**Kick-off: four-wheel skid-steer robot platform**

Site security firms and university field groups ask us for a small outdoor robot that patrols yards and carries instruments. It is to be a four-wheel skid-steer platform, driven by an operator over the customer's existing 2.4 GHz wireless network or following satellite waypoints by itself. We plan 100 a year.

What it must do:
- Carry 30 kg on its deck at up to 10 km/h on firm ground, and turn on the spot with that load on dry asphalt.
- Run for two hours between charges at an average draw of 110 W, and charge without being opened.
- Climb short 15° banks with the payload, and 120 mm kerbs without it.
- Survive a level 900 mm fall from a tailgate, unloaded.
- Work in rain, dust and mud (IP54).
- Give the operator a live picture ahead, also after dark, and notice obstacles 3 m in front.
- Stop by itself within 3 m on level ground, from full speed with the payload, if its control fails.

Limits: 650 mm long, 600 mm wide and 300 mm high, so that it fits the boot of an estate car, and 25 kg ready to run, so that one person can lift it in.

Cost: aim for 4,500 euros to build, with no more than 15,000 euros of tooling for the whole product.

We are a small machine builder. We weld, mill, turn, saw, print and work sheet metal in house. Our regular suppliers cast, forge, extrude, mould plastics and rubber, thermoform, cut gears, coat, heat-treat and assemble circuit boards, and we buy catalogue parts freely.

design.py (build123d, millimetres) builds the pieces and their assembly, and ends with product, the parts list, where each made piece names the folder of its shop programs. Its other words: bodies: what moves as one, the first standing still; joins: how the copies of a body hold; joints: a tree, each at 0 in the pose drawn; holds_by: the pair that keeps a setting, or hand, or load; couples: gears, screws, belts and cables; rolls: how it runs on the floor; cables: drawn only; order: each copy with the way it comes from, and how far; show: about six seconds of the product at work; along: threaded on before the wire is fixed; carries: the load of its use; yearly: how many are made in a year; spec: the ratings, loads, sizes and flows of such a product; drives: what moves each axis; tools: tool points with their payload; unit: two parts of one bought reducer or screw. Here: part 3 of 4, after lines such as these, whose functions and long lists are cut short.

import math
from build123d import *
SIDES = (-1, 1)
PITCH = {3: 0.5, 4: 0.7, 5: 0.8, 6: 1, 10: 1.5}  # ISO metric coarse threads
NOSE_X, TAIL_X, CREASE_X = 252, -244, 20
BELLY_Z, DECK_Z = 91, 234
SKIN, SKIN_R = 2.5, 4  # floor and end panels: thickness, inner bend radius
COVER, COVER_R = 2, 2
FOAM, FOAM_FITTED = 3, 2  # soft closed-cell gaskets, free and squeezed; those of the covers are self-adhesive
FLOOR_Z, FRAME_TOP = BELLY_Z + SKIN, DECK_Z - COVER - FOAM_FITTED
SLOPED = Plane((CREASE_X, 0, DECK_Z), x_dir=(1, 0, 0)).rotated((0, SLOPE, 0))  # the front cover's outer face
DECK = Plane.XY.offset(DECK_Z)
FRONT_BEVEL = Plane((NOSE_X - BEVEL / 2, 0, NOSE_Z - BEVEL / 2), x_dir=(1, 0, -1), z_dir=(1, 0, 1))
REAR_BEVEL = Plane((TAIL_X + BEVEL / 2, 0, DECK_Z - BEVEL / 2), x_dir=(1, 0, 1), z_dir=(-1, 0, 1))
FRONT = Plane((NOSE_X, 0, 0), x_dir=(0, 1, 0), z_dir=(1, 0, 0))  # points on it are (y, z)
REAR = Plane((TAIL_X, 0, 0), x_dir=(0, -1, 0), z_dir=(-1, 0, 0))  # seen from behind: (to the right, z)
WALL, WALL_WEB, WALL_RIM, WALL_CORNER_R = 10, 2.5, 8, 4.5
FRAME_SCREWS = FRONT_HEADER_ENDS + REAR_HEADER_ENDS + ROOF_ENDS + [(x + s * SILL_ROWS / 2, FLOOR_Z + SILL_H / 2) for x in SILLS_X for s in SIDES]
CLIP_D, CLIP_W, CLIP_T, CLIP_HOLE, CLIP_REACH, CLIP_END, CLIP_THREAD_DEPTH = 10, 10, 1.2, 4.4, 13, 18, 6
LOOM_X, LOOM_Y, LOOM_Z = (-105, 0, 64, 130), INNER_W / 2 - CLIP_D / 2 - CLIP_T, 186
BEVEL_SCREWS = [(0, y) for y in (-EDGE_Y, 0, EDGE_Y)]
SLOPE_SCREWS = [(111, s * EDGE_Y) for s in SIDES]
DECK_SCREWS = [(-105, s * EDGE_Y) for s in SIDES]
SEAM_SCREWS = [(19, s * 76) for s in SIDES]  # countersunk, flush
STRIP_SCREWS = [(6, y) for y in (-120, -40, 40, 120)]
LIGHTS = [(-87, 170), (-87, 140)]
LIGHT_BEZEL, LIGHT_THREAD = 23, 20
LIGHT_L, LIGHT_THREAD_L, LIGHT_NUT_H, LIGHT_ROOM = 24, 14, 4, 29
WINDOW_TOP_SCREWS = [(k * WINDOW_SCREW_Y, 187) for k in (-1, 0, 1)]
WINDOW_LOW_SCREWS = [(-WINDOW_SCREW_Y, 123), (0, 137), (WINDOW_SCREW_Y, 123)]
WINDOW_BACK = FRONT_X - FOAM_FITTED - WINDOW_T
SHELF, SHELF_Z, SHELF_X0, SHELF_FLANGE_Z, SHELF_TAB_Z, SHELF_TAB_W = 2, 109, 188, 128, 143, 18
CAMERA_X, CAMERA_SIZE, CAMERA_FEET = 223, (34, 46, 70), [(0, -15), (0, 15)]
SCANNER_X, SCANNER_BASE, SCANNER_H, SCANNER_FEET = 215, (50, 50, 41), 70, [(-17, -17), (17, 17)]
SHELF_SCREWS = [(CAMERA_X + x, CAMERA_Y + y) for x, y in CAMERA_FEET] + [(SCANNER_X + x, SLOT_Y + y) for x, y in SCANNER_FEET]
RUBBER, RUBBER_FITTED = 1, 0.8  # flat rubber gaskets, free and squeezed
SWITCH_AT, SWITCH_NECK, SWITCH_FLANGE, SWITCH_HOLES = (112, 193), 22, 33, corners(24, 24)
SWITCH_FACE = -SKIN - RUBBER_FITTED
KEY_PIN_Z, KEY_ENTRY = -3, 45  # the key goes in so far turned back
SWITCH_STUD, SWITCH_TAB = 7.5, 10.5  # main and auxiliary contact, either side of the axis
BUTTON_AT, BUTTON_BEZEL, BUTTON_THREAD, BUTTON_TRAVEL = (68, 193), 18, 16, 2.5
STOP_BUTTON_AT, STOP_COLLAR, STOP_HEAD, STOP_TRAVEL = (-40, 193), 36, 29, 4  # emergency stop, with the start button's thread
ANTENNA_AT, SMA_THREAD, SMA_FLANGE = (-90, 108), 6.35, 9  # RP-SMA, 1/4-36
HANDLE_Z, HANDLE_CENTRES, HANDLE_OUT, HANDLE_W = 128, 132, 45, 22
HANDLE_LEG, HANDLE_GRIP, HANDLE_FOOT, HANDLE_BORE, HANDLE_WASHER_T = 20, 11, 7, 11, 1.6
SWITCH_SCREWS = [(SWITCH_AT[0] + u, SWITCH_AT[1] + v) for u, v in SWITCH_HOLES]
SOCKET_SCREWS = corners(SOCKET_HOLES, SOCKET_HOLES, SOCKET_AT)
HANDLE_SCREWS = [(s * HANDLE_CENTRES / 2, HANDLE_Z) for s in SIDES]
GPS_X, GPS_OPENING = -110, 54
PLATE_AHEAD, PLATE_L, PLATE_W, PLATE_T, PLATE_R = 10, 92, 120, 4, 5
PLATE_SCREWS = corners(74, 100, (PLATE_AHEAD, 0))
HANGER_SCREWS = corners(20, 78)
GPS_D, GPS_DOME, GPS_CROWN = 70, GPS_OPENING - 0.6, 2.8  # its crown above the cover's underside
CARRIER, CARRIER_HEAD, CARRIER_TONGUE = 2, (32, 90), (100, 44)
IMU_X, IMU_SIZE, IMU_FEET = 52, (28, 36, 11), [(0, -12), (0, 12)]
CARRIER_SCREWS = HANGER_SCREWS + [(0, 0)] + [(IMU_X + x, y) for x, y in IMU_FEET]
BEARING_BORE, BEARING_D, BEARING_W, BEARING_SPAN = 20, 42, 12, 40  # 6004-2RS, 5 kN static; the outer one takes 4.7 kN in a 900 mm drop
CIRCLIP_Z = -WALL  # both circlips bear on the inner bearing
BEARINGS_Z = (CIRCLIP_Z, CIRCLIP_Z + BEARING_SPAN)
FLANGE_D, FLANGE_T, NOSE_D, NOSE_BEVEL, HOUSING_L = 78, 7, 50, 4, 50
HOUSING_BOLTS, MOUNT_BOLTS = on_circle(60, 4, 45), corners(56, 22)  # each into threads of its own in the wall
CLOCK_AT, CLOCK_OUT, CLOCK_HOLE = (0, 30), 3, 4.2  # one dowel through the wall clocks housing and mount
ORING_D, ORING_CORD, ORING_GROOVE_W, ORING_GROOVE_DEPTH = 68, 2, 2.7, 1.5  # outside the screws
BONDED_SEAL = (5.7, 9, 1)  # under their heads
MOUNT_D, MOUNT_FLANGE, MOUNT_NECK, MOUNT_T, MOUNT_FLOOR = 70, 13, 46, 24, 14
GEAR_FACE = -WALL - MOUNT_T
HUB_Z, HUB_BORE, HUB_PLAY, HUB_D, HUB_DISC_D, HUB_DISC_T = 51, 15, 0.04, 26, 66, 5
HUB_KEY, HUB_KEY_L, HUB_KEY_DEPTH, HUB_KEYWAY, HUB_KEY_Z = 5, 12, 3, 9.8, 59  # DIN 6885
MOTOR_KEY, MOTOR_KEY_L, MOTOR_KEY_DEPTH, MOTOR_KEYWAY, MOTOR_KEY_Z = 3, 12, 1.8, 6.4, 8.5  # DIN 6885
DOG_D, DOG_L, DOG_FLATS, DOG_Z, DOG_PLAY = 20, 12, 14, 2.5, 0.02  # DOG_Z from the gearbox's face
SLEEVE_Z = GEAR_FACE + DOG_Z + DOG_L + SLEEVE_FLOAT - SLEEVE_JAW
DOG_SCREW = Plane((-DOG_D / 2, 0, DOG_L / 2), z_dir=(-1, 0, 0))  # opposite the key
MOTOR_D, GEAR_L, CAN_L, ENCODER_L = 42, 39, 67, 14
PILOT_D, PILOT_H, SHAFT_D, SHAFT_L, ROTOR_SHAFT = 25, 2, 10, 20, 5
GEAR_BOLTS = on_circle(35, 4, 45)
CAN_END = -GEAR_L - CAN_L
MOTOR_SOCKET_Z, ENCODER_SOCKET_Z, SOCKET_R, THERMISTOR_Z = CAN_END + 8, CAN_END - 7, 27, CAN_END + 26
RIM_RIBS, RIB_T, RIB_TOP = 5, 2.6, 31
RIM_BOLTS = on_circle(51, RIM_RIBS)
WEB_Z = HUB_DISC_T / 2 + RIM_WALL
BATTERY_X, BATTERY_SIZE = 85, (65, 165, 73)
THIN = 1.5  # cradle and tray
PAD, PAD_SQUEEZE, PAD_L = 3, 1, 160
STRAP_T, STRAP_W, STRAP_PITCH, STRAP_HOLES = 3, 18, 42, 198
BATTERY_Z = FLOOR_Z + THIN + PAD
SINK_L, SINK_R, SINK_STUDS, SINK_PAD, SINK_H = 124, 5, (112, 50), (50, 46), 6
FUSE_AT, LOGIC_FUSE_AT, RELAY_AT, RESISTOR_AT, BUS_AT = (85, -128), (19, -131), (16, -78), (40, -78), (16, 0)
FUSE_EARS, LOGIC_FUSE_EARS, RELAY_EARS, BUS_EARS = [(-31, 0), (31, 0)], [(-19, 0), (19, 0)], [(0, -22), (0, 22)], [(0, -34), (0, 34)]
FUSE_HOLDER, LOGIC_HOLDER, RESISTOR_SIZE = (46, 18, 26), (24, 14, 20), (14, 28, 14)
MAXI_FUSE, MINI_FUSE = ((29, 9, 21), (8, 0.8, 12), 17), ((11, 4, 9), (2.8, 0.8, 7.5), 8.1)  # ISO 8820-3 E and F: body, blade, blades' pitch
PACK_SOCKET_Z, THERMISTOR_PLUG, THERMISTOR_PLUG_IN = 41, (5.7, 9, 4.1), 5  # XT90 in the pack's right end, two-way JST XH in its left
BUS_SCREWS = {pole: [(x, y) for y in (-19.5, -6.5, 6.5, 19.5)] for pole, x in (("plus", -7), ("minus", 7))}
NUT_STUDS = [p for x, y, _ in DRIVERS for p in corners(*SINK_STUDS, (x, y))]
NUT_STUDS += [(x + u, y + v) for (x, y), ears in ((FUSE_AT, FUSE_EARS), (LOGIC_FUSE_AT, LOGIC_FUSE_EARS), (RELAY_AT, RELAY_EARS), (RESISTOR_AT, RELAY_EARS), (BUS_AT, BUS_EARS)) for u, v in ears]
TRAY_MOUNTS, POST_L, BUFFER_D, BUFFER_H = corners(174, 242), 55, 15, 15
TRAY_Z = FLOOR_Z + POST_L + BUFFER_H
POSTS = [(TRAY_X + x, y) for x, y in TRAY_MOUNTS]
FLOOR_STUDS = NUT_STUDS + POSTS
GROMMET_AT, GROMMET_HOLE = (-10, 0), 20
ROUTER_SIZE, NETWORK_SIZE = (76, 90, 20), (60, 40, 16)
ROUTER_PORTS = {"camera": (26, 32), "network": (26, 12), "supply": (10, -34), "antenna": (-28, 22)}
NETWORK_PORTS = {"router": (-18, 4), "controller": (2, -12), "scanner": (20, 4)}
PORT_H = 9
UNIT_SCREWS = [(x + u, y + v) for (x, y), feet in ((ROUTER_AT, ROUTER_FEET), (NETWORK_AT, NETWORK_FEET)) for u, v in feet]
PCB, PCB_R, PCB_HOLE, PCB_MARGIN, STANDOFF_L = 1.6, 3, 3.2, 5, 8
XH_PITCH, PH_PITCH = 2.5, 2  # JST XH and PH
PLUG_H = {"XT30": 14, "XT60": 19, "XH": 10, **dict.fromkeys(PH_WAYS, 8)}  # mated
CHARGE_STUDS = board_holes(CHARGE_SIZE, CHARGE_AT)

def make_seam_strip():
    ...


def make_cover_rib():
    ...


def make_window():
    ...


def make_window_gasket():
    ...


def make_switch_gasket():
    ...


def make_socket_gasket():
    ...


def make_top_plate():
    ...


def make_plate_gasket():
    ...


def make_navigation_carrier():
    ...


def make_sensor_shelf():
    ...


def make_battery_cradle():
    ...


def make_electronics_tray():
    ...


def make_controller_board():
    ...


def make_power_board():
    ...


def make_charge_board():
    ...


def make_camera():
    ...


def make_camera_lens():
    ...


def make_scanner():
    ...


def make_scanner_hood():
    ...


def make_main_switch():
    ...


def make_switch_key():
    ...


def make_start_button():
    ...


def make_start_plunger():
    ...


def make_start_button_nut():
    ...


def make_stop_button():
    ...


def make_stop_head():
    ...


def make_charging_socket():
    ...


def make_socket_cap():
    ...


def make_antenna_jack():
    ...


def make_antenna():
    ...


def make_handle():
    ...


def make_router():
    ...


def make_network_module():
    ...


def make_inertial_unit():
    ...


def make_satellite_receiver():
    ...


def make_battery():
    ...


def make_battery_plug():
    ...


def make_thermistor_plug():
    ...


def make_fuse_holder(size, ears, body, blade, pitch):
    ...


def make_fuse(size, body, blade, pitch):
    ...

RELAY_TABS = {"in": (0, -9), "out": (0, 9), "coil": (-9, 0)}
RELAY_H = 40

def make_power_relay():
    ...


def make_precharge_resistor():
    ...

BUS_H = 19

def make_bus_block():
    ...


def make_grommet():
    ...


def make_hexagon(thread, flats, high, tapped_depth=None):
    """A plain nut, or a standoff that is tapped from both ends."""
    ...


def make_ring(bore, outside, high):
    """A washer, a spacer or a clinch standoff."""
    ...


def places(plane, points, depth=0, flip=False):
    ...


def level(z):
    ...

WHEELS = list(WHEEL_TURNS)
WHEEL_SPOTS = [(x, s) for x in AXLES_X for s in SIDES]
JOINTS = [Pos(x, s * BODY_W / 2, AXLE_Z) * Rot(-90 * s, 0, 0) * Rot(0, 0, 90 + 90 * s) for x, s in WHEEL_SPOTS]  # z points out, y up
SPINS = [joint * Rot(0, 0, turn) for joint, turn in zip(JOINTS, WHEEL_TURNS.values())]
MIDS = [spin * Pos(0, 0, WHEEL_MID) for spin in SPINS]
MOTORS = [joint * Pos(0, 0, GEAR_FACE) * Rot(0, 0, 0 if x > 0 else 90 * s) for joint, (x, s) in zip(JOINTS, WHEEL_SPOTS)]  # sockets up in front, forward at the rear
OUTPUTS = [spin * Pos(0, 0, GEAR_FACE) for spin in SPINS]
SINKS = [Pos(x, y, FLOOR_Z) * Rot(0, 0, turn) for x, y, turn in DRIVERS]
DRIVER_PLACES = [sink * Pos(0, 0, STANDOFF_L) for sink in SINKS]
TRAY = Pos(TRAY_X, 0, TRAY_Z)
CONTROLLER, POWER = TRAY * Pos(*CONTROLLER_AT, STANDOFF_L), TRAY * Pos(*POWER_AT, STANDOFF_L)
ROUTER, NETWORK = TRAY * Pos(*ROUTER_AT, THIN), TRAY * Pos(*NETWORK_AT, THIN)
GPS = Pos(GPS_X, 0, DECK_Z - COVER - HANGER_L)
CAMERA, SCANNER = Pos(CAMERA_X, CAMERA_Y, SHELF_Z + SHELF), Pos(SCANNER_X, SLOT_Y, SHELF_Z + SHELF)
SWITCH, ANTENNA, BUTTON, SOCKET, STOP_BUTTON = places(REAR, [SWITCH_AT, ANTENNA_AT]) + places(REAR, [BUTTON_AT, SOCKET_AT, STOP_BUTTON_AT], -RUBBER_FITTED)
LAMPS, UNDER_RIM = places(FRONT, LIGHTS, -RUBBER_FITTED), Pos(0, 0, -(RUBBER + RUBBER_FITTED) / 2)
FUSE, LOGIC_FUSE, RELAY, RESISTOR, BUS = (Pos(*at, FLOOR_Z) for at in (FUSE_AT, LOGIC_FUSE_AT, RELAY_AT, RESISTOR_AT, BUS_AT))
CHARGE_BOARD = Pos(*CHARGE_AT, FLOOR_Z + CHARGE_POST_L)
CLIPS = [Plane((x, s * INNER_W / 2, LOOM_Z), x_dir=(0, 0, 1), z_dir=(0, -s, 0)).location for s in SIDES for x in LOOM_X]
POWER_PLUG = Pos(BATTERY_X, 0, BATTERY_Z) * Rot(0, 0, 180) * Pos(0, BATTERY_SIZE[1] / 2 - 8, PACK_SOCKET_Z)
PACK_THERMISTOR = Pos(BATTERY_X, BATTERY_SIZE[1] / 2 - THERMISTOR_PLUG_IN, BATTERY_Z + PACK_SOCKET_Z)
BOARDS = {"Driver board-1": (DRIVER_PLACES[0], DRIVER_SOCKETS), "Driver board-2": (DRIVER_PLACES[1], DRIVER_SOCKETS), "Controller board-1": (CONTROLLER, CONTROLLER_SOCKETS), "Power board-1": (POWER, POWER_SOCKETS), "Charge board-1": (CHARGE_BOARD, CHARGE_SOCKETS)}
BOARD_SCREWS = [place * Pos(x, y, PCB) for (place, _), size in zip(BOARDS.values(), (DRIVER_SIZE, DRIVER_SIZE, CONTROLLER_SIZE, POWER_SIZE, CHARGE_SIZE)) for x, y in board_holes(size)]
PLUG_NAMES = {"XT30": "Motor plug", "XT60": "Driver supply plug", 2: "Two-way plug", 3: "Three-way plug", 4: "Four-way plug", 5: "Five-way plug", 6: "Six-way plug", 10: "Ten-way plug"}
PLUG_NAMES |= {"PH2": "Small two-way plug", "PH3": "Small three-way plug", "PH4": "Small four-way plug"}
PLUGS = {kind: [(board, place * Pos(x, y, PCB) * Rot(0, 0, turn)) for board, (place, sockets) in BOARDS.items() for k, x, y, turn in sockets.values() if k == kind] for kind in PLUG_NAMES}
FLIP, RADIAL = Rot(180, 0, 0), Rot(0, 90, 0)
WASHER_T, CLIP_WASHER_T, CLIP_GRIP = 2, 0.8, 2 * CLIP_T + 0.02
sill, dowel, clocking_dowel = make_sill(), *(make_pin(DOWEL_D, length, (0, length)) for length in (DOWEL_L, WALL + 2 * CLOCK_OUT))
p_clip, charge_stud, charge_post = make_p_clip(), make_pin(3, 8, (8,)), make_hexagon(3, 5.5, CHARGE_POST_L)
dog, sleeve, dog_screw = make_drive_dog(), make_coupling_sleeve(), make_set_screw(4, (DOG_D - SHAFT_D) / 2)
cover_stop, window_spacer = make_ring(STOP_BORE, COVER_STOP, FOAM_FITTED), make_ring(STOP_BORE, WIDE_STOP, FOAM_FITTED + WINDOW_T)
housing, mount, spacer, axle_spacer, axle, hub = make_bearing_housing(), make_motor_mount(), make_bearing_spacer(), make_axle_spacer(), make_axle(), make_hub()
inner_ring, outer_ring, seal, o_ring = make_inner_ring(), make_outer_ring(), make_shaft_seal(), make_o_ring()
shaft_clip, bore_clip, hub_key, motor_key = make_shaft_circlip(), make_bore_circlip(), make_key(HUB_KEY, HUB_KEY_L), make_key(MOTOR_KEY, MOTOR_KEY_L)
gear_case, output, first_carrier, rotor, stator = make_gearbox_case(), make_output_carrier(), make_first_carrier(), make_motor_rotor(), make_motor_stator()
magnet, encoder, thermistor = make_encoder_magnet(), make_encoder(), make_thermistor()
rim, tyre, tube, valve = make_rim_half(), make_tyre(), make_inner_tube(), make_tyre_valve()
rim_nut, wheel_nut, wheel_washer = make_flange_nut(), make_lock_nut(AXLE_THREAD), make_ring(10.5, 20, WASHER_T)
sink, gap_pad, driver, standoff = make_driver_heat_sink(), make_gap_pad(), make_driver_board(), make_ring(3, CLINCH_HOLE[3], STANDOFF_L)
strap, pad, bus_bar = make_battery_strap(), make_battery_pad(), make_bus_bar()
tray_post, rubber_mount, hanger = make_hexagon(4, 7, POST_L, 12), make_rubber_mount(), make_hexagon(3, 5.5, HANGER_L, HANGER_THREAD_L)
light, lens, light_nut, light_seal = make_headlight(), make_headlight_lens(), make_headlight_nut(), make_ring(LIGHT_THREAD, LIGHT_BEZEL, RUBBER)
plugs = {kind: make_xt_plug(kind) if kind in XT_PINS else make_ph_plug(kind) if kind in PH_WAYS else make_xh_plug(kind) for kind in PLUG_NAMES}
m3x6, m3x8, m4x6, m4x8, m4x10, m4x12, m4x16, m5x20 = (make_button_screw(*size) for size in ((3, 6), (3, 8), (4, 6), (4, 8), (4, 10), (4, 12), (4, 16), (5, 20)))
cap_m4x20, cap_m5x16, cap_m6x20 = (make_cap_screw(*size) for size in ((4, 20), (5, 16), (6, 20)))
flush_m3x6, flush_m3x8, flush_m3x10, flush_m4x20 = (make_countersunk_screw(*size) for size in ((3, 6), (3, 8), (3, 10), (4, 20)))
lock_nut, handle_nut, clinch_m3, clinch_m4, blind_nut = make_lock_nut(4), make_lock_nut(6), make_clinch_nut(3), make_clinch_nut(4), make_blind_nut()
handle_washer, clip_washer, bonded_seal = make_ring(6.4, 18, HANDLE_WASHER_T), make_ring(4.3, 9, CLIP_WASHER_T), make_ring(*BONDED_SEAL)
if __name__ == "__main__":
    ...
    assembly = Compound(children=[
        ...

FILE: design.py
        *[p * m4x10 for p in places(SLOPED, SLOPE_SCREWS) + places(DECK, DECK_SCREWS) + places(FRONT_BEVEL, BEVEL_SCREWS) + places(REAR_BEVEL, BEVEL_SCREWS)],  # Cover screw

        *[p * flush_m3x8 for p in places(SLOPED, SEAM_SCREWS)],  # Seam screw
        *[p * cover_stop for p in places(SLOPED, SLOPE_SCREWS + SEAM_SCREWS, COVER + FOAM_FITTED) + places(DECK, DECK_SCREWS, COVER + FOAM_FITTED)],  # Cover stop
        Location() * make_seam_strip(),  # Seam strip-1
        *[p * flush_m3x6 for p in places(SLOPED, STRIP_SCREWS, COVER)],  # Strip screw
        Location() * make_cover_rib(),  # Cover rib-1
        *[p * p_clip for p in CLIPS],  # Cable clip
        *[p * Pos(CLIP_REACH, 0, CLIP_GRIP) * clip_washer for p in CLIPS],  # Clip washer
        *[p * Pos(CLIP_REACH, 0, CLIP_GRIP + CLIP_WASHER_T) * m4x8 for p in CLIPS],  # Clip screw
        *[j * housing for j in JOINTS],  # Bearing housing
        *[j * Pos(0, 0, -ORING_GROOVE_DEPTH / 2) * o_ring for j in JOINTS],  # O-ring
        *[j * Pos(0, 0, z) * outer_ring for j in JOINTS for z in BEARINGS_Z],  # Bearing outer ring
        *[j * Pos(0, 0, z) * inner_ring for j in JOINTS for z in BEARINGS_Z],  # Bearing inner ring
        *[j * Pos(0, 0, CIRCLIP_Z + BEARING_W) * spacer for j in JOINTS],  # Bearing spacer
        *[j * Pos(0, 0, CIRCLIP_Z + BEARING_W) * axle_spacer for j in JOINTS],  # Axle spacer
        *[j * Pos(0, 0, CIRCLIP_Z) * bore_clip for j in JOINTS],  # Bore circlip
        *[j * Pos(0, 0, CIRCLIP_Z) * shaft_clip for j in JOINTS],  # Shaft circlip
        *[j * Pos(0, 0, HOUSING_L) * FLIP * seal for j in JOINTS],  # Shaft seal
        *[j * Pos(x, y, FLANGE_T) * bonded_seal for j in JOINTS for x, y in HOUSING_BOLTS],  # Bonded seal
        *[j * Pos(x, y, FLANGE_T + BONDED_SEAL[2]) * cap_m5x16 for j in JOINTS for x, y in HOUSING_BOLTS],  # Housing screw
        *[j * Pos(0, 0, GEAR_FACE) * mount for j in JOINTS],  # Motor mount
        *[j * Pos(x, y, -WALL - MOUNT_FLANGE) * FLIP * cap_m4x20 for j in JOINTS for x, y in MOUNT_BOLTS],  # Mount screw
        *[j * Pos(*CLOCK_AT, -WALL - CLOCK_OUT) * clocking_dowel for j in JOINTS],  # Clocking dowel
        *[m * Pos(x, y, MOUNT_FLOOR) * cap_m4x20 for m in MOTORS for x, y in GEAR_BOLTS],  # Gearbox screw
        *[m * gear_case for m in MOTORS],  # Gearbox case
        *[m * output for m in OUTPUTS],  # Output carrier
        *[m * first_carrier for m in MOTORS],  # First carrier
        *[m * rotor for m in MOTORS],  # Motor rotor
        *[m * stator for m in MOTORS],  # Motor stator
        *[m * magnet for m in MOTORS],  # Encoder magnet
        *[m * encoder for m in MOTORS],  # Encoder
        *[m * thermistor for m in MOTORS],  # Motor thermistor
        *[m * Pos(SHAFT_D / 2 - MOTOR_KEY_DEPTH, 0, MOTOR_KEY_Z) * RADIAL * motor_key for m in OUTPUTS],  # Motor key
        *[m * Pos(0, 0, DOG_Z) * dog for m in OUTPUTS],  # Drive dog
        *[m * Pos(0, 0, DOG_Z) * DOG_SCREW.location * dog_screw for m in OUTPUTS],  # Dog screw
        *[s * Pos(0, 0, SLEEVE_Z) * sleeve for s in SPINS],  # Coupling sleeve
        *[s * axle for s in SPINS],  # Axle
        *[s * Pos(HUB_BORE / 2 - HUB_KEY_DEPTH, 0, HUB_KEY_Z) * RADIAL * hub_key for s in SPINS],  # Hub key
        *[m * hub for m in MIDS],  # Hub
        *[m * side * rim for m in MIDS for side in (FLIP, Location())],  # Rim half
        *[m * Pos(x, y, WEB_Z) * m5x20 for m in MIDS for x, y in RIM_BOLTS],  # Rim screw
        *[m * FLIP * Pos(x, y, WEB_Z) * rim_nut for m in MIDS for x, y in RIM_BOLTS],  # Rim nut
        *[m * tyre for m in MIDS],  # Tyre
        *[m * tube for m in MIDS],  # Inner tube
        *[m * valve for m in MIDS],  # Tyre valve
        *[m * Pos(0, 0, WEB_Z) * wheel_washer for m in MIDS],  # Wheel washer
        *[m * Pos(0, 0, WEB_Z + WASHER_T) * wheel_nut for m in MIDS],  # Wheel nut
        FRONT.offset(WINDOW_BACK - NOSE_X).location * make_window(),  # Window-1
        FRONT.offset(-SKIN - (FOAM + FOAM_FITTED) / 2).location * make_window_gasket(),  # Window gasket-1
        *[p * window_spacer for p in places(FRONT, WINDOW_TOP_SCREWS + WINDOW_LOW_SCREWS, NOSE_X - WINDOW_BACK)],  # Window spacer
        *[p * m4x16 for p in places(FRONT, WINDOW_TOP_SCREWS)],  # Upper window screw
        *[p * m4x12 for p in places(FRONT, WINDOW_LOW_SCREWS)],  # Lower window screw
        Location() * make_sensor_shelf(),  # Sensor shelf-1
        *[p * clinch_m4 for p in places(FRONT, WINDOW_LOW_SCREWS, NOSE_X - WINDOW_BACK + SHELF, flip=True)],  # Shelf nut
        *[p * m3x6 for p in places(level(SHELF_Z), SHELF_SCREWS, flip=True)],  # Sensor screw
        *[p * light for p in LAMPS],  # Headlight
        *[p * lens for p in LAMPS],  # Headlight lens
        *[p * UNDER_RIM * light_seal for p in LAMPS],  # Headlight seal
        *[p * light_nut for p in places(FRONT, LIGHTS, SKIN + LIGHT_NUT_H)],  # Headlight nut
        CAMERA * make_camera(),  # Camera-1
        CAMERA * make_camera_lens(),  # Camera lens-1
        SCANNER * make_scanner(),  # Laser scanner-1
        SCANNER * make_scanner_hood(),  # Scanner hood-1
        SWITCH * make_main_switch(),  # Main switch-1
        SWITCH * Pos(0, 0, (SWITCH_FACE - SKIN - RUBBER) / 2) * make_switch_gasket(),  # Switch gasket-1
        SWITCH * make_switch_key(),  # Switch key-1
        *[p * m4x10 for p in places(REAR, SWITCH_SCREWS)],  # Switch screw
        BUTTON * make_start_button(),  # Start button-1
        BUTTON * make_start_plunger(),  # Start plunger-1
        BUTTON * UNDER_RIM * make_ring(BUTTON_THREAD, BUTTON_BEZEL, RUBBER),  # Start button seal-1
        BUTTON * Pos(0, 0, -RUBBER_FITTED - SKIN) * make_start_button_nut(),  # Start button nut-1
        STOP_BUTTON * make_stop_button(),  # Stop button-1
        STOP_BUTTON * make_stop_head(),  # Stop head-1
        STOP_BUTTON * UNDER_RIM * make_ring(BUTTON_THREAD, STOP_COLLAR, RUBBER),  # Stop button seal-1
        STOP_BUTTON * Pos(0, 0, -RUBBER_FITTED - SKIN) * make_start_button_nut(),  # Stop button nut-1
        SOCKET * make_charging_socket(),  # Charging socket-1
        SOCKET * UNDER_RIM * make_socket_gasket(),  # Socket gasket-1
        SOCKET * make_socket_cap(),  # Socket cap-1
        *[p * m3x8 for p in places(REAR, SOCKET_SCREWS, -2 - RUBBER_FITTED)],  # Socket screw
        *[p * clinch_m3 for p in places(REAR, SOCKET_SCREWS, SKIN, flip=True)],  # Socket nut
        ANTENNA * make_antenna_jack(),  # Antenna jack-1
        ANTENNA * Pos(0, 0, -SKIN) * UNDER_RIM * make_ring(SMA_THREAD, SMA_FLANGE, RUBBER),  # Antenna seal-1
        ANTENNA * make_hexagon(SMA_THREAD, 8, 2),  # Antenna nut-1
        ANTENNA * make_antenna(),  # Antenna-1
        REAR.location * Pos(0, HANDLE_Z) * make_handle(),  # Handle-1
        *[p * handle_washer for p in places(REAR, HANDLE_SCREWS, SKIN, flip=True)],  # Handle washer
        *[p * cap_m6x20 for p in places(REAR, HANDLE_SCREWS, -HANDLE_FOOT)],  # Handle screw
        *[p * handle_nut for p in places(REAR, HANDLE_SCREWS, SKIN + HANDLE_WASHER_T, flip=True)],  # Handle nut
        Pos(GPS_X, 0, DECK_Z) * make_top_plate(),  # Top plate-1
        Pos(GPS_X, 0, DECK_Z - COVER - (FOAM + FOAM_FITTED) / 2) * make_plate_gasket(),  # Plate gasket-1
        *[Pos(GPS_X + x, y, DECK_Z + PLATE_T) * m4x10 for x, y in PLATE_SCREWS],  # Plate screw
        *[Pos(GPS_X + x, y, DECK_Z - COVER) * FLIP * blind_nut for x, y in PLATE_SCREWS],  # Plate nut
        *[Pos(GPS_X + x, y, DECK_Z + PLATE_T) * flush_m3x10 for x, y in HANGER_SCREWS],  # Hanger screw
        *[GPS * Pos(x, y) * hanger for x, y in HANGER_SCREWS],  # Hanger
        GPS * Pos(0, 0, -CARRIER) * make_navigation_carrier(),  # Navigation carrier-1
        *[GPS * Pos(x, y, -CARRIER) * FLIP * m3x6 for x, y in CARRIER_SCREWS],  # Carrier screw
        GPS * make_satellite_receiver(),  # Satellite receiver-1
        GPS * Pos(IMU_X, 0) * make_inertial_unit(),  # Inertial unit-1
        Pos(BATTERY_X, 0, FLOOR_Z) * make_battery_cradle(),  # Battery cradle-1
        *[Pos(BATTERY_X, 0, z) * pad for z in (BATTERY_Z - PAD, BATTERY_Z + BATTERY_SIZE[2])],  # Battery pad
        Pos(BATTERY_X, 0, BATTERY_Z) * make_battery(),  # Battery-1
        POWER_PLUG * make_battery_plug(),  # Battery plug-1
        PACK_THERMISTOR * make_thermistor_plug(),  # Thermistor plug-1
        *[Pos(BATTERY_X + s * STRAP_PITCH / 2, 0, FLOOR_Z + THIN) * Rot(0, 0, 90) * strap for s in SIDES],  # Battery strap
        FUSE * make_fuse_holder(FUSE_HOLDER, FUSE_EARS, *MAXI_FUSE),  # Fuse holder-1
        FUSE * make_fuse(FUSE_HOLDER, *MAXI_FUSE),  # Fuse-1
        LOGIC_FUSE * make_fuse_holder(LOGIC_HOLDER, LOGIC_FUSE_EARS, *MINI_FUSE),  # Logic fuse holder-1
        LOGIC_FUSE * make_fuse(LOGIC_HOLDER, *MINI_FUSE),  # Logic fuse-1
        *[Pos(x, y, BELLY_Z) * charge_stud for x, y in CHARGE_STUDS],  # Charge stud
        *[Pos(x, y, FLOOR_Z) * charge_post for x, y in CHARGE_STUDS],  # Charge post
        CHARGE_BOARD * make_charge_board(),  # Charge board-1
        RESISTOR * make_precharge_resistor(),  # Precharge resistor-1
        RELAY * make_power_relay(),  # Power relay-1
        BUS * make_bus_block(),  # Bus block-1
        *[BUS * Pos(screws[0][0], 0) * bus_bar for screws in BUS_SCREWS.values()],  # Bus bar
        *[p * sink for p in SINKS],  # Driver heat sink
        *[p * Pos(0, 0, SINK_H) * gap_pad for p in SINKS],  # Gap pad
        *[p * driver for p in DRIVER_PLACES],  # Driver board
        *[p * Pos(0, 0, -PCB - STANDOFF_L) * standoff for p in BOARD_SCREWS[: -len(CHARGE_STUDS)]],  # Board standoff
        *[p * m3x6 for p in BOARD_SCREWS],  # Board screw
        *[Pos(x, y, FLOOR_Z) * tray_post for x, y in POSTS],  # Tray post
        *[Pos(x, y, FLOOR_Z + POST_L) * rubber_mount for x, y in POSTS],  # Rubber mount
        TRAY * make_electronics_tray(),  # Electronics tray-1
        *[Pos(x, y, TRAY_Z + THIN) * m4x6 for x, y in POSTS],  # Tray screw
        TRAY * Pos(GROMMET_AT) * make_grommet(),  # Grommet-1
        CONTROLLER * make_controller_board(),  # Controller board-1
        POWER * make_power_board(),  # Power board-1
        ROUTER * make_router(),  # Router-1
        NETWORK * make_network_module(),  # Network module-1
        *[TRAY * Pos(x, y) * FLIP * m3x6 for x, y in UNIT_SCREWS],  # Module screw
        *[p * plugs["XT30"] for _, p in PLUGS["XT30"]],  # Motor plug
        *[p * plugs["XT60"] for _, p in PLUGS["XT60"]],  # Driver supply plug
        *[p * plugs[2] for _, p in PLUGS[2]],  # Two-way plug
        *[p * plugs[3] for _, p in PLUGS[3]],  # Three-way plug
        *[p * plugs[4] for _, p in PLUGS[4]],  # Four-way plug
        *[p * plugs[5] for _, p in PLUGS[5]],  # Five-way plug
        *[p * plugs[6] for _, p in PLUGS[6]],  # Six-way plug
        *[p * plugs[10] for _, p in PLUGS[10]],  # Ten-way plug
        *[p * plugs["PH2"] for _, p in PLUGS["PH2"]],  # Small two-way plug
        *[p * plugs["PH3"] for _, p in PLUGS["PH3"]],  # Small three-way plug
        *[p * plugs["PH4"] for _, p in PLUGS["PH4"]],  # Small four-way plug
    ])


# Harness

X, Y, Z = Vector(1, 0, 0), Vector(0, 1, 0), Vector(0, 0, 1)
HEAVY, MOTOR_WIRE, CORE = 4.2, 2.8, 1.5  # silicone wire of 4, 1.5 and 0.5 mm2
CHARGE_CABLE, SIGNAL, SLIM = 4.6, 3.4, 2.6  # four cores of 0.5 mm2; six to ten cores; two to four cores, or coax
LANES = {  # each cable's place in a clip, as (toward the wall, up)
    "lead": (-1.9, -2), "return": (1.9, 2), "logic": (1.6, -3.3), "charge": (-1, -2.2), "red": (1.45, -3.2), "black": (-1.45, -3.2), "encoder": (-2.9, -0.3), "camera": (2.9, -0.3),
    **{k: (1.55 * (k - 2), 2.4) for k in range(5)},
}


def end(place, point, way=Z):
    """Where a cable leaves a piece, and in which direction."""
    at = (place * Pos(point)).position
    return at, (place * Pos(Vector(point) + way)).position - at


def socket_end(board, ref, along=0):
    place, sockets = BOARDS[board]
    kind, x, y, turn = sockets[ref]
    return end(place * Pos(x, y, PCB) * Rot(0, 0, turn), (along, 0, PLUG_H.get(kind, PLUG_H["XH"])))


def cable(d, colour, start, via, stop):
    through = [["chassis", [*start[0]], [*start[1]]], *[["chassis", *map(list, p if isinstance(p, tuple) and len(p) == 2 else [p])] for p in via], ["chassis", [*stop[0]], [*-stop[1]]]]
    return {"d": d, "finish": colour + " plastic", "through": through}


def clipped(s, lane, first, last):
    """Through the clips of one wall, from the first to the last."""
    step, (out, up) = 1 if last >= first else -1, LANES[lane]
    return [((LOOM_X[k], s * (LOOM_Y + out), LOOM_Z + up), X * step) for k in range(first, last + step, step)]


def charge_end(ref, along=0):
    return socket_end("Charge board-1", ref, along)


def fuse_end(holder, size, s, across=0):
    return end(holder, (s * (size[0] / 2 - 3.5), across, size[2]))


def resistor_end(s):
    return end(RESISTOR, (0, s * (RESISTOR_SIZE[1] / 2 - 3), RESISTOR_SIZE[2]))


def on_side(s, points, shift=(0, 0, 0)):
    return [(x + shift[0], s * (y + shift[1]), z + shift[2]) for x, y, z in points]


def bus_end(pole, k, way=Z):
    return end(BUS, (*BUS_SCREWS[pole][k], BUS_H), way)


def relay_end(tab, way=Z):
    return end(RELAY, (*RELAY_TABS[tab], RELAY_H), way)


def router_end(port):
    return end(ROUTER, (*ROUTER_PORTS[port], ROUTER_SIZE[2] + PORT_H))


def network_end(port, along=0):
    return end(NETWORK * Pos(0, along), (*NETWORK_PORTS[port], NETWORK_SIZE[2] + PORT_H))


def controller_end(ref):
    return socket_end("Controller board-1", ref)


def power_end(ref, along=0):
    return socket_end("Power board-1", ref, along)


def scanner_end(k):
    return end(SCANNER, (6 + 3 * k, SCANNER_BASE[1] / 2 + 5, 26), Y)


def scanner_loop(k):
    """Along the left wall, and past the far end of the slot."""
    return [*clipped(1, k, 1, 3), (165, 134 + k, 188), (203, 98 + 3 * k, 180), (225 + 2 * k, 88 + 3 * k, 170), (227 + 2 * k, 87 + 3 * k, 151), (223 + 3 * k, 79 + k, 139)]


SWITCH_IN, SWITCH_OUT = (end(SWITCH, (s * SWITCH_STUD, 0, -39), -Z) for s in (1, -1))
AUXILIARY_IN, AUXILIARY_OUT = (end(SWITCH, (0, s * SWITCH_TAB, -39), -Z) for s in SIDES)
CABLES = [
    cable(HEAVY, "red", end(POWER_PLUG, (-5.5, 18, 5), Y), [(94, -110, 144), (103, -125, 135)], fuse_end(FUSE, FUSE_HOLDER, 1)),
    cable(HEAVY, "red", fuse_end(FUSE, FUSE_HOLDER, -1, -2.2), [(60, -131, 140), (34, -140, 172), *clipped(-1, "lead", 1, 0), (-148, -137, 188), (-180, -123, 192)], SWITCH_IN),
    cable(HEAVY, "red", SWITCH_OUT, [(-178, -112, 199), (-142, -139, 193), *clipped(-1, "return", 0, 0), (-64, -136, 185), (-22, -110, 179), (6, -95, 166)], relay_end("in")),
    cable(HEAVY, "red", relay_end("out"), [(15, -59, 152), (12, -38, 154), (9.5, -22, 135)], bus_end("plus", 0)),
    cable(HEAVY, "black", end(POWER_PLUG, (5.5, 18, 5), Y), [(69, -111, 142), (50, -108, 138), (45.5, -80, 132), (43, -42, 116)], bus_end("minus", 0, Vector(1, -0.6, 0))),
    *[cable(HEAVY, "red", resistor_end(s), [(39, RELAY_AT[1] + 10.5 * s, 124), (31, RELAY_AT[1] + 9.5 * s, 139)], relay_end(tab, Vector(1, 0, 1))) for s, tab in zip(SIDES, ("in", "out"))],
    cable(CHARGE_CABLE, "grey", end(SOCKET, (-3, 0, -14), -Z), [(-190, 123, 191), (-148, 138, 185), *clipped(1, "charge", 0, 1), (24, 141, 175), (46, 141, 156), (64, 141, 138)], charge_end("J2")),
    cable(SLIM, "red", end(SOCKET, (4, 0, -14), -Z), [((-197, 88, 193), -Y), ((-197, 64, 193), -Y)], end(STOP_BUTTON, (-4, 0, -33), -Z)),
    cable(SLIM, "red", end(STOP_BUTTON, (4, 0, -33), -Z), [(-186, 42, 199), (-150, 56, 203), (-122, 58, 203), (-88, 54, 204)], controller_end("J11")),
    cable(SLIM, "white", end(PACK_THERMISTOR, (0, THERMISTOR_PLUG[1], THERMISTOR_PLUG[2] / 2), Y), [(87, 101, 141), (93, 114, 133)], charge_end("J3")),
    cable(CORE, "red", fuse_end(LOGIC_FUSE, LOGIC_HOLDER, -1, 2.5), [(15, -126, 130), (36, -110, 148), (45, -70, 147), (45, 0, 132), (45, 70, 128), (50, 101, 131), (61, 115, 129)], charge_end("J1", -2.5)),
    cable(CORE, "black", bus_end("minus", 3, Vector(1, 0.6, 0.4)), [(38, 40, 120), (42, 72, 125), (48, 100, 135), (65, 114, 133)], charge_end("J1", 2.5)),
    cable(HEAVY, "red", fuse_end(FUSE, FUSE_HOLDER, -1, 2.2), [(59, -126, 133), (46, -128, 136), (33, -130, 129)], fuse_end(LOGIC_FUSE, LOGIC_HOLDER, 1)),
    cable(CORE, "red", fuse_end(LOGIC_FUSE, LOGIC_HOLDER, -1), [(13, -138, 135), (22, -145, 168), *clipped(-1, "logic", 1, 0), (-148, -141, 182), (-184, -119, 181)], AUXILIARY_IN),
    cable(CORE, "red", AUXILIARY_OUT, [(-190, -113, 208), (-172, -106, 211), (-175, -93, 205)], power_end("J1", -XH_PITCH)),
    cable(CORE, "black", power_end("J1", XH_PITCH), [(-174, -83, 195), (-110, -62, 194), (-35, -64, 190), (22, -34, 180), (28, 10, 155)], bus_end("minus", 3)),
    cable(SLIM, "green", power_end("J4"), [(-191, -61, 194), (-200, -66, 195)], end(BUTTON, (0, 0, -33), -Z)),
    cable(SLIM, "yellow", power_end("J3"), [(-102, -73, 197), (-50, -76, 181), (-8, -78, 173), (6, -78, 156)], relay_end("coil")),
    cable(SIGNAL, "grey", power_end("J2"), [(-104, -49, 200), (-70, -52, 200)], controller_end("J1")),
    cable(SLIM, "black", power_end("J8"), [(-144, -15, 203), (-144, 18, 209)], router_end("supply")),
    cable(SLIM, "black", power_end("J6"), [(-106, -94, 201), (-74, -122, 203), (-36, -143, 190), *clipped(-1, "camera", 1, 3), (158, -140, 190), (174, -110, 193), (177, -75, 186), (184, -56, 176)], end(CAMERA, (-23, -10, 63), -X)),
    *[
        cable(CORE, ("white", "black")[k % 2], power_end("J5", XH_PITCH * (k + k // 2 - 2)), [(-116, -109 - k, 198), (-80, -128 - 2 * k, 199), (-36, -140 - k, 192), *clipped(-1, k, 1, 3), (164, -135 - k, 186), (198, -100 - 2 * k, 156 + 20 * (k // 2))], end(lamp, (4 * (k % 2) - 2, 0, -LIGHT_L), -Z))
        for k, lamp in enumerate(at for at in reversed(LAMPS) for _ in range(2))
    ],
    *[
        cable(CORE, colour, power_end("J7", 2.5 * k - 1.25), [(-136 + 3 * k, -99, 200), (-110 + 2 * k, -70, 192), (-104 + 2 * k, -30, 171), (-104 + 2 * k, 50, 170), (-101 + 2 * k, 108, 172), (-76, 132 + 2 * k, 184), *scanner_loop(k)], scanner_end(k))
        for k, colour in enumerate(("red", "black"))  # 5 V on pin 1
    ],
    *[cable(CORE, colour, network_end("scanner", 2.5 * k - 7.5), [(-39, 98 + 2.5 * k, 203), (-30, 129 + 2 * k, 197), *scanner_loop(k)], scanner_end(k)) for k, colour in enumerate(("white", "blue", "orange"), 2)],
    cable(SIGNAL, "blue", router_end("camera"), [(-117, 103, 213), (-84, 122, 211), (-42, 142, 193), *clipped(1, "camera", 1, 3), (158, 139, 191), (174, 105, 195), (177, 30, 195), (177, -10, 186), (185, -28, 176)], end(CAMERA, (-23, 10, 63), -X)),
    cable(SIGNAL, "blue", network_end("router"), [(-89, 93, 210), (-115, 83, 212)], router_end("network")),
    cable(SIGNAL, "grey", controller_end("J10"), [(-57.5, 67, 204)], network_end("controller")),
    cable(SLIM, "black", router_end("antenna"), [(-195, 88, 208), (-211, 88, 192), (-213, 90, 150), (-215, 90, 120)], end(ANTENNA, (0, 0, -11), -Z)),
    # Loops that let the rear cover lift far enough to reach their plugs
    cable(SLIM, "black", end(GPS, (-GPS_D / 2, 0, 7), -X), [(-180, 0, 220), (-190, 2, 204), (-170, 6, 192), (-128, 11, 203), (-101, 12, 202)], controller_end("J8")),
    cable(SLIM, "black", end(GPS, (IMU_X + IMU_SIZE[0] / 2, 0, 7), X), [(-26, -6, 221), (-22, -32, 216), (-40, -50, 210), (-66, -36, 205), (-84, -16, 200)], controller_end("J9")),
]
for side, s in enumerate(SIDES):
    board = f"Driver board-{side + 1}"
    ahead, behind = ("J2", "J3") if s > 0 else ("J3", "J2")
    front, rear = MOTORS[side], MOTORS[side + 2]
    CABLES += [
        cable(HEAVY, "red", bus_end("plus", 1 + side, Vector(-1, 0, 0.7)), on_side(s, [(-25, 15, 133), (-56 + 6 * s, 34 - 7 * s, 139)]), socket_end(board, "J1", 3.6)),
        cable(HEAVY, "black", bus_end("minus", 1 + side), on_side(s, [(10, 7, 133), (-25, 8, 143), (-57 - 4 * s, 19, 145)]), socket_end(board, "J1", -3.6)),
        cable(SIGNAL, "grey", socket_end(board, "J4"), on_side(s, [(-58, 88, 135), (-30, 70, 147), (-3, 44, 146), (12, 29, 168), (6, 19, 194), (-11, 15, 200)]), controller_end(f"J{6 + side}")),
        cable(SIGNAL, "grey", controller_end(f"J{2 + side}"), [*on_side(s, [(-16, 48, 201), (8, 92, 198), (32, 131, 189)]), *clipped(s, "encoder", 2, 3), *on_side(s, [(149, 130, 186), (152, 100, 187), (155, 44, 187), (157, 19, 178)])], end(front, (0, SOCKET_R, ENCODER_SOCKET_Z), Y)),
        cable(SIGNAL, "grey", end(rear, (0, SOCKET_R, ENCODER_SOCKET_Z), Y), on_side(s, [(-118, 9, 140), (-115, 4, 157), (-115, 3, 171), (-112, 9, 191), (-102, 25, 200)]), controller_end(f"J{4 + side}")),
    ]
    for colour, w in (("red", 1), ("black", -1)):
        outward = on_side(s, [(-17, 69, 135), (2, 97, 141), (20, 122, 154), (40, 136, 177)], (-1.5 * w, 2 * w, 1.5 * w))
        inward = on_side(s, [(152, 135, 181), (162, 110, 179), (161, 62, 178), (158.5, 36, 175)], (1.5 * w, 2 * w, 0))
        CABLES += [
            cable(MOTOR_WIRE, colour, socket_end(board, ahead, 2.5 * w), [*outward, *clipped(s, colour, 2, 3), *inward], end(front, (0, SOCKET_R, MOTOR_SOCKET_Z + 2.5 * w), Y)),
            cable(MOTOR_WIRE, colour, socket_end(board, behind, 2.5 * w), on_side(s, [(-108, 55, 134), (-107, 41, 138), (-116, 30, 134)], (-2.5 * w, 2 * w, -1.5 * w)), end(rear, (0, SOCKET_R, MOTOR_SOCKET_Z + 2.5 * w), Y)),
        ]
    for motor in (front, rear):
        CABLES.append(cable(1, "white", end(motor, (0, MOTOR_D / 2 + 1.5, THERMISTOR_Z - 5), -Z), [(motor * Pos(p)).position for p in ((6, 24, CAN_END + 12), (8, 29, CAN_END + 2), (6, 32, CAN_END - 4))], end(motor, (5, SOCKET_R, ENCODER_SOCKET_Z), Y)))


# Order of assembly


def copies(name, first, last=None):
    return [f"{name}-{k}" for k in range(first, (last or first) + 1)]

def share(name, k, each):
    """The copies that belong to the k-th wheel or board."""
    return copies(name, (k - 1) * each + 1, k * each)


def put(names, way=None, travel=30):
    step = {"put": [names] if isinstance(names, str) else names}
    return step if way is None else step | {"from": [*way], "travel": travel}


def plugs_on(board):
    return [f"{PLUG_NAMES[kind]}-{k}" for kind, found in PLUGS.items() for k, (on, _) in enumerate(found, 1) if on == board]


def board_group(name, board):
    return {"group": name, "steps": [put(board), put(plugs_on(board), Z)]}


GEARMOTOR_PARTS = ["Gearbox case", "Output carrier", "First carrier", "Motor rotor", "Motor stator", "Encoder magnet", "Encoder"]
NUT_COUNT, STUD_COUNT = len(NUT_STUDS), len(FLOOR_STUDS)
DRIVE_TRAVEL = 8  # a drive leaves its spigot and the axle's tang so far inward; wheel and bearings stay on
ORDER = [
    put("Right wall-1"),
    {"group": "roof", "steps": [put("Roof bar-1"), put(["Dowel-1", "Dowel-3"], -Y), put(["Dowel-2", "Dowel-4"], Y)]},
    put("@roof", Y),
    put(["Sill-1", "Sill-2", "Front header-1", "Rear header-1"], Y),
    put(share("Frame screw", 1, len(FRAME_SCREWS)), -Y),
    put("Left wall-1", Y),
    put(share("Frame screw", 2, len(FRAME_SCREWS)), Y),
    *[put(f"Breather{part}-{k}", Y * s * way) for k, s in enumerate(SIDES, 1) for part, way in ((" seal", 1), ("", 1), (" nut", -1))],
]
for k, (name, (_, s)) in enumerate(zip(WHEELS, WHEEL_SPOTS), 1):
    out, key_way = Y * s, end(SPINS[k - 1], (0, 0, 0), X)[1]
    ORDER += [
        {"group": f"{name} cartridge", "steps": [
            put(f"Bearing housing-{k}"),
            {"group": f"{name} spindle", "steps": [
                put(f"Axle-{k}"),
                put([f"Bearing outer ring-{2 * k}", f"Bearing inner ring-{2 * k}"], -out, 65),
                put(f"Axle spacer-{k}", -out, 55),
                put(f"Bearing spacer-{k}", -out, 55),
                put([f"Bearing outer ring-{2 * k - 1}", f"Bearing inner ring-{2 * k - 1}"], -out),
                put(f"Shaft circlip-{k}", -out),
            ]},
            put(f"@{name} spindle", -out, 110),
            put(f"Bore circlip-{k}", -out),
            put(f"Shaft seal-{k}", out, 55),
            put(f"Hub key-{k}", key_way),
        ]},
        put(f"Clocking dowel-{k}", out),
        put(f"O-ring-{k}", out),
        put(f"@{name} cartridge", out, 40),
        put(share("Bonded seal", k, 4), out, 55),
        put(share("Housing screw", k, 4), out, 55),
        {"group": f"{name} drive", "steps": [
            put([f"{part}-{k}" for part in GEARMOTOR_PARTS]),
            put(f"Motor thermistor-{k}", end(MOTORS[k - 1], (0, 0, 0), Y)[1]),
            put(f"Motor key-{k}", key_way),
            put(f"Drive dog-{k}", out),
            put(f"Dog screw-{k}", -key_way),
            put(f"Motor mount-{k}", out),
            put(share("Gearbox screw", k, 4), out),
            put(f"Coupling sleeve-{k}", out),
        ]},
        {"put": [f"@{name} drive"], "path": [[*out * -DRIVE_TRAVEL], [0, 0, 150]]},
        put(share("Mount screw", k, 4), -out),
    ]
ORDER += [
    {"group": "floor", "steps": [
        put("Floor pan-1"),
        put(copies("Floor stud", 1, STUD_COUNT) + copies("Strap stud", 1, 4) + copies("Charge stud", 1, 4), -Z),
        *[step for k in (1, 2) for step in ({"group": f"sink {k}", "steps": [put(f"Driver heat sink-{k}"), put(share("Board standoff", k, 4), -Z)]}, put(f"@sink {k}", Z))],
        put(["Fuse holder-1", "Logic fuse holder-1", "Power relay-1", "Precharge resistor-1", "Battery cradle-1"], Z),
        put(["Bus block-1", "Bus bar-1", "Bus bar-2"], Z),
        put(copies("Stud nut", 1, NUT_COUNT), Z),
        put(copies("Gap pad", 1, 2), Z),
        *[step for k in (1, 2) for step in (board_group(f"driver {k}", f"Driver board-{k}"), put(f"@driver {k}", Z))],
        put(copies("Charge post", 1, 4), Z),
        board_group("charge", "Charge board-1"),
        put("@charge", Z),
        put(copies("Board screw", 1, 8) + copies("Board screw", 17, 20), Z),
        put(copies("Tray post", 1, 4), Z),
        put(copies("Rubber mount", 1, 4), Z),
    ]},
    put("@floor", -Z, 90),
    put(copies("Belly screw", 1, 16), -Z),
    {"group": "tray", "steps": [
        put("Electronics tray-1"),
        put(copies("Board standoff", 9, 16), -Z),
        put("Grommet-1", Z),
        put(["Router-1", "Network module-1"], Z),
        put(copies("Module screw", 1, 6), -Z),
        board_group("controller", "Controller board-1"),
        put("@controller", Z),
        board_group("power", "Power board-1"),
        put("@power", Z),
        put(copies("Board screw", 9, 16), Z),
    ]},
    put("@tray", Z, 90),  # once the leads of the drivers and the rear motors are plugged in
    put(copies("Tray screw", 1, 4), Z),
    {"group": "nose", "steps": [
        put("Front panel-1"),
        *[step for k in (1, 2) for step in (put(f"Headlight seal-{k}", X), put([f"Headlight-{k}", f"Headlight lens-{k}"], X), put(f"Headlight nut-{k}", -X))],
        put("Window gasket-1", -X),
        put(copies("Window spacer", 1, 6), -X),
        put("Window-1", -X),
        {"group": "sensors", "steps": [
            put("Sensor shelf-1"),
            put(copies("Shelf nut", 1, 3), -X),
            put(["Camera-1", "Camera lens-1"], Z),
            put(["Laser scanner-1", "Scanner hood-1"], Z),
            put(copies("Sensor screw", 1, 4), -Z),
        ]},
        put("@sensors", -X, 60),
        put(copies("Lower window screw", 1, 3), X),
    ]},
    put("@nose", X, 80),
    put(copies("Upper window screw", 1, 3) + copies("Panel screw", 1, 2), X),
    {"group": "tail", "steps": [
        put("Rear panel-1"),
        put(copies("Panel stud", 1, 2), -X, 40),
        put(copies("Socket nut", 1, 4), X),
        put("Socket gasket-1", -X),
        put("Charging socket-1", -X),
        put(copies("Socket screw", 1, 4), -X),
        put("Socket cap-1", -X),
        put("Switch gasket-1", X),
        put("Main switch-1", X, 45),
        put(copies("Switch screw", 1, len(SWITCH_SCREWS)), -X),
        put("Switch key-1", -X) | {"turn": {"at": [*SWITCH.position], "axis": [-1, 0, 0], "angle": -KEY_ENTRY}},
        put("Start button seal-1", -X),
        put(["Start button-1", "Start plunger-1"], -X, 45),
        put("Start button nut-1", X, 40),
        put("Stop button seal-1", -X),
        put(["Stop button-1", "Stop head-1"], -X, 45),
        put("Stop button nut-1", X, 40),
        put("Antenna seal-1", X),
        put("Antenna jack-1", X),
        put("Antenna nut-1", -X),
        put("Handle-1", -X),
        put(copies("Handle screw", 1, 2), -X, 60),
        put(copies("Handle washer", 1, 2), X),
        put(copies("Handle nut", 1, 2), X),
    ]},
    put("@tail", -X, 60),
    put(copies("Panel screw", 3, 4), -X),
    put(copies("Panel nut", 1, 2), X),
    put(copies("Belly screw", 17, 22), -Z),
    put("Antenna-1", -X),
    *[put(share("Cable clip", side, len(LOOM_X)), Y * -s, 15) for side, s in enumerate(SIDES, 1)],  # round the harness, once it is laid
    *[{"put": share(name, side, len(LOOM_X)), "path": [[0, -15 * s, 0], [55, 0, 0], [0, 0, 60]]} for side, s in enumerate(SIDES, 1) for name in ("Clip washer", "Clip screw")],
    put("Battery pad-1", Z, 140),
    put("Battery-1", Z, 140),
    put("Battery pad-2", Z, 80),
    put(copies("Battery strap", 1, 2), Z, 140),
    put(copies("Strap nut", 1, 4), Z),
    put("Battery plug-1", -Y, 15),
    put("Thermistor plug-1", Y, 15),
    put("Fuse-1", Z, 30),
    {"put": ["Logic fuse-1"], "path": [[0, 0, 45], [40, 0, 0], [0, 0, 100]]},
    put("Front gasket-1", Z),
    put("Rear gasket-1", Z),
    put(copies("Cover stop", 1, 4), SLOPED.z_dir),
    put(copies("Cover stop", 5, 6), Z),
    {"group": "deck", "steps": [
        put("Rear cover-1"),
        put("Seam strip-1", -Z),
        put(copies("Plate nut", 1, 4), -Z),
        put("Top plate-1", Z),
        put(copies("Plate screw", 1, 4), Z),
        {"group": "navigation", "steps": [
            put("Navigation carrier-1"),
            put(["Satellite receiver-1", "Inertial unit-1", *copies("Hanger", 1, 4)], Z),
            put(copies("Carrier screw", 1, 7), -Z),
            put("Plate gasket-1", Z),
        ]},
        put("@navigation", -Z),
        put(copies("Hanger screw", 1, 4), Z),
    ]},
    put("@deck", Z, 40),
    put(copies("Strip screw", 1, len(STRIP_SCREWS)), SLOPED.z_dir),
    {"group": "bonnet", "steps": [put("Front cover-1"), put("Cover rib-1", -SLOPED.z_dir)]},
    put("@bonnet", SLOPED.z_dir, 50),
    put(copies("Cover screw", 1, 2) + copies("Seam screw", 1, 2), SLOPED.z_dir),
    put(copies("Cover screw", 3, 4), Z),
    put(copies("Cover screw", 5, 7), FRONT_BEVEL.z_dir),
    put(copies("Cover screw", 8, 10), REAR_BEVEL.z_dir),
]
for k, (name, (_, s)) in enumerate(zip(WHEELS, WHEEL_SPOTS), 1):
    out = Y * s
    ORDER += [
        {"group": f"{name} wheel", "steps": [
            put(f"Rim half-{2 * k - 1}"),
            put(f"Hub-{k}", out),
            put([f"Tyre-{k}", f"Inner tube-{k}", f"Tyre valve-{k}"], out, 90),
            put(f"Rim half-{2 * k}", out, 50),
            put(share("Rim screw", k, RIM_RIBS), out, 50),
            put(share("Rim nut", k, RIM_RIBS), -out, 50),
        ]},
        put(f"@{name} wheel", out, 80),
        put(f"Wheel washer-{k}", out, 45),
        put(f"Wheel nut-{k}", out, 45),
    ]


# Product


def made(name, material, finish, **more):
    return {name: {"folder": name.lower().replace(" ", "_"), "material": material, "finish": finish, **more}}


def unit(bought, material, finish, grams, *threads, **more):
    return {"bought": bought, "material": material, "finish": finish, "grams": grams, **({"threads": list(threads)} if threads else {}), **more}


def thread(d, z0, z1, at=(0, 0), male=False, pitch=None):
    return {"male": male, "d": d, "pitch": pitch or PITCH[d], "from": [*at, z0], "to": [*at, z1]}


def feet(points):
    return [thread(3, 0, 6, at) for at in points]


def black(standard):
    return {"bought": standard, "finish": "blackened steel"}


PLATE_ALLOY, SHEET_ALLOY, POWDER = "aluminium 6061-T6", "aluminium 5052-H32", "#35322a paint"
GEARMOTOR = "planetary gearbox motor 42 mm, 24 V, 80 W, 18.8:1, 230 rpm, 1.32 N m at 2.75 A rated, 9.8 N m at 16 A peak, with Hall encoder"
TYRE = "pneumatic lug tyre 4.10-4 with inner tube and TR87 valve, 265 x 92, 135 kg"
LAMP, NETWORK_CAMERA = "LED headlight 12 V 3 W, M20 x 1 panel barrel, IP67", "network camera 640 x 480, 30 fps, with audio, 5 V 5 W"
LASER, ISOLATOR = "laser scanner 4 m, 240 deg, 5 V 2.5 W", "battery main switch 24 V 100 A, with key and 5 A auxiliary contact, IP65"
START, JACK = "panel push button 16 mm, momentary, flush, 3 A, lit 12 V, with nut, IP65", "RP-SMA bulkhead jack with nut, sealed"
EMERGENCY = "emergency stop button 16 mm, latching, turn to release, two opening contacts 3 A, yellow collar, with nut, IP65"
CHARGE, BUS_BLOCK = "circular flange socket, 9 contacts, 10 A, with a screw-on blind plug that links two of them, IP67", "two-pole bus block, 4 x M4 a pole, 48 V 100 A"
VENT = "screw-in membrane breather M12 x 1.5, with lock nut, IP67"
WALLS = ("Right wall-1", "Left wall-1")
# A turn on the spot with the payload asks 7.9 N m of each wheel at a friction of 0.8.
PAYLOAD_KG, RATED_NM, PEAK_NM, WHEEL_RPM, PACK_VOLTS, PEAK_AMPS = 30, 1.32, 9.8, 230, 22.2, 16
FULL_VOLTS, CHARGE_AMPS = 25.2, 2
BRAKE_OHMS = 1.5  # from full throttle on a full pack a motor then gives 8.7 A, which is 9.5 N m at the wheel with its friction and the gears' loss

product = {
    "name": "Four-wheel skid-steer robot platform",
    "yearly": 100,
    "pieces": {
        **made("Right wall", PLATE_ALLOY, POWDER), **made("Left wall", PLATE_ALLOY, POWDER),
        **made("Sill", PLATE_ALLOY, "aluminium"), **made("Roof bar", PLATE_ALLOY, "aluminium"),
        **made("Front header", PLATE_ALLOY, "black anodised aluminium"), **made("Rear header", PLATE_ALLOY, "black anodised aluminium"),
        **made("Floor pan", SHEET_ALLOY, POWDER), **made("Front panel", SHEET_ALLOY, POWDER), **made("Rear panel", SHEET_ALLOY, POWDER),
        **made("Front cover", SHEET_ALLOY, POWDER), **made("Rear cover", SHEET_ALLOY, POWDER),
        **made("Seam strip", SHEET_ALLOY, POWDER), **made("Cover rib", SHEET_ALLOY, POWDER),
        **made("Front gasket", "foam", "black foam"), **made("Rear gasket", "foam", "black foam"), **made("Plate gasket", "foam", "black foam"),
        **made("Window gasket", "foam", "black foam"), **made("Switch gasket", "rubber EPDM", "black rubber"), **made("Socket gasket", "rubber EPDM", "black rubber"),
        **made("Window", "PC", "clear"), **made("Top plate", "ASA", "#2e2c26 plastic"),
        **made("Navigation carrier", SHEET_ALLOY, "aluminium"), **made("Sensor shelf", SHEET_ALLOY, "black anodised aluminium"),
        **made("Battery cradle", SHEET_ALLOY, "aluminium"), **made("Battery strap", SHEET_ALLOY, "aluminium"), **made("Battery pad", "foam", "dark grey foam"),
        **made("Electronics tray", SHEET_ALLOY, "aluminium"), **made("Driver heat sink", PLATE_ALLOY, "aluminium"),
        **made("Driver board", "FR4", "green"), **made("Controller board", "FR4", "green"), **made("Power board", "FR4", "green"), **made("Charge board", "FR4", "green"),
        **made("Bearing housing", PLATE_ALLOY, "black anodised aluminium"), **made("Motor mount", PLATE_ALLOY, "aluminium"), **made("Bearing spacer", PLATE_ALLOY, "aluminium"),
        **made("Axle", "stainless steel 420", "blackened steel"),  # the bar is bought hardened and tempered to 600 MPa yield
        **made("Drive dog", "steel C45", "blackened steel"), **made("Coupling sleeve", "phosphor bronze", "bronze"),
        **made("Axle spacer", PLATE_ALLOY, "aluminium"), **made("Hub", "aluminium 7075-T6", "black anodised aluminium"), **made("Rim half", "PA6-GF30", "#161618 plastic"),
        "Tyre": unit(TYRE, "rubber", "#302d26 rubber", 1150),  # run at 1 bar
        "Inner tube": unit(TYRE, "butyl rubber", "black rubber", 178, flexible=True),
        "Tyre valve": unit(TYRE, "brass", "black", 12),
        "Gearbox case": unit(GEARMOTOR, "steel", "steel", 240, *[thread(4, 0, -8, at) for at in GEAR_BOLTS]),
        "Output carrier": unit(GEARMOTOR, "steel", "steel", 58),
        "First carrier": unit(GEARMOTOR, "steel", "steel", 45),
        "Motor rotor": unit(GEARMOTOR, "steel and copper", "copper", 190),
        "Motor stator": unit(GEARMOTOR, "zinc steel", "zinc steel", 240),
        "Encoder magnet": unit(GEARMOTOR, "ferrite", "dark grey plastic", 4),
        "Encoder": unit(GEARMOTOR, "plastic", "black plastic", 14),
        "Motor thermistor": unit("NTC thermistor 10 k, epoxy surface probe", "epoxy", "black plastic", 1),
        "Bearing inner ring": {"bought": "BEARING 6004"}, "Bearing outer ring": {"bought": "BEARING 6004"},
        "Shaft seal": unit("rotary shaft seal 25 x 35 x 7, type AS, nbr", "rubber", "black rubber", 6),
        "O-ring": {"bought": "ORING 68x2"},
        "Bonded seal": unit("bonded seal M5, 5.7 x 9 x 1, nitrile", "zinc steel", "zinc steel", 0.25),
        "Shaft circlip": unit("shaft circlip DIN 471 20 x 1.2, groove 19 x 1.3", "spring steel", "blackened spring steel", 1.3, flexible=True),
        "Bore circlip": unit("bore circlip DIN 472 42 x 1.75, groove 44.5 x 1.85", "spring steel", "blackened spring steel", 5.4, flexible=True),
        "Hub key": unit("parallel key DIN6885 A 5 x 5 x 12, steel C45", "steel C45", "bright steel", 2.1),
        "Motor key": unit("parallel key DIN6885 A 3 x 3 x 12, steel C45", "steel C45", "bright steel", 0.8),
        "Headlight": unit(LAMP, "aluminium", "chrome", 16, thread(LIGHT_THREAD, 0, -LIGHT_THREAD_L, male=True, pitch=1)),
        "Headlight lens": unit(LAMP, "PC", "clear", 0.4),
        "Headlight seal": unit("flat sealing washer 20 x 23 x 1, EPDM", "rubber", "black rubber", 0.12),
        "Headlight nut": unit("panel lock nut M20 x 1, 24 across flats, 4 high, nickel brass", "brass", "nickel", 6.2, thread(LIGHT_THREAD, LIGHT_NUT_H, 0, pitch=1)),
        "Camera": unit(NETWORK_CAMERA, "plastic", "white plastic", 90, *feet(CAMERA_FEET)),
        "Camera lens": unit(NETWORK_CAMERA, "glass", "black plastic", 4),
        "Laser scanner": unit(LASER, "plastic", "dark grey plastic", 130, *feet(SCANNER_FEET)),
        "Scanner hood": unit(LASER, "PC", "#3a221c plastic", 30),
        "Main switch": unit(ISOLATOR, "plastic and brass", "grey plastic", 85, *[thread(4, SWITCH_FACE, SWITCH_FACE - 6, at) for at in SWITCH_HOLES]),
        "Switch key": unit(ISOLATOR, "plastic", "black plastic", 6),
        "Start button": unit(START, "stainless steel 304", "stainless steel", 13.7, thread(BUTTON_THREAD, 0, -15, male=True, pitch=1)),
        "Start plunger": unit(START, "stainless steel 304", "stainless steel", 2.3),
        "Start button nut": unit(START, "nickel brass", "nickel", 2.4, thread(BUTTON_THREAD, 0, -3, pitch=1)),
        "Start button seal": unit("flat sealing washer 16 x 18 x 1, EPDM", "rubber", "black rubber", 0.06),
        "Stop button": unit(EMERGENCY, "plastic", "yellow plastic", 12, thread(BUTTON_THREAD, 0, -15, male=True, pitch=1)),
        "Stop head": unit(EMERGENCY, "plastic", "red plastic", 7),
        "Stop button nut": unit(EMERGENCY, "nickel brass", "nickel", 2.4, thread(BUTTON_THREAD, 0, -3, pitch=1)),
        "Stop button seal": unit("flat sealing washer 16 x 36 x 1, EPDM", "rubber", "black rubber", 0.9),
        "Charging socket": unit(CHARGE, "aluminium", "dark grey paint", 22, thread(22, 2, 14, male=True, pitch=1)),
        "Socket cap": unit(CHARGE, "plastic", "black plastic", 4, thread(22, 2, 15, pitch=1)),
        "Antenna jack": unit(JACK, "brass", "gold", 4, thread(SMA_THREAD, 0, 9, male=True, pitch=0.7)),
        "Antenna seal": unit("flat sealing washer 6.35 x 9 x 1, EPDM", "rubber", "black rubber", 0.04),
        "Antenna nut": unit(JACK, "brass", "gold", 0.5, thread(SMA_THREAD, 0, 2, pitch=0.7)),
        "Antenna": unit("WiFi antenna 2.4 GHz, right angle, RP-SMA", "plastic", "light grey plastic", 10, thread(SMA_THREAD, 3, 9, pitch=0.7)),
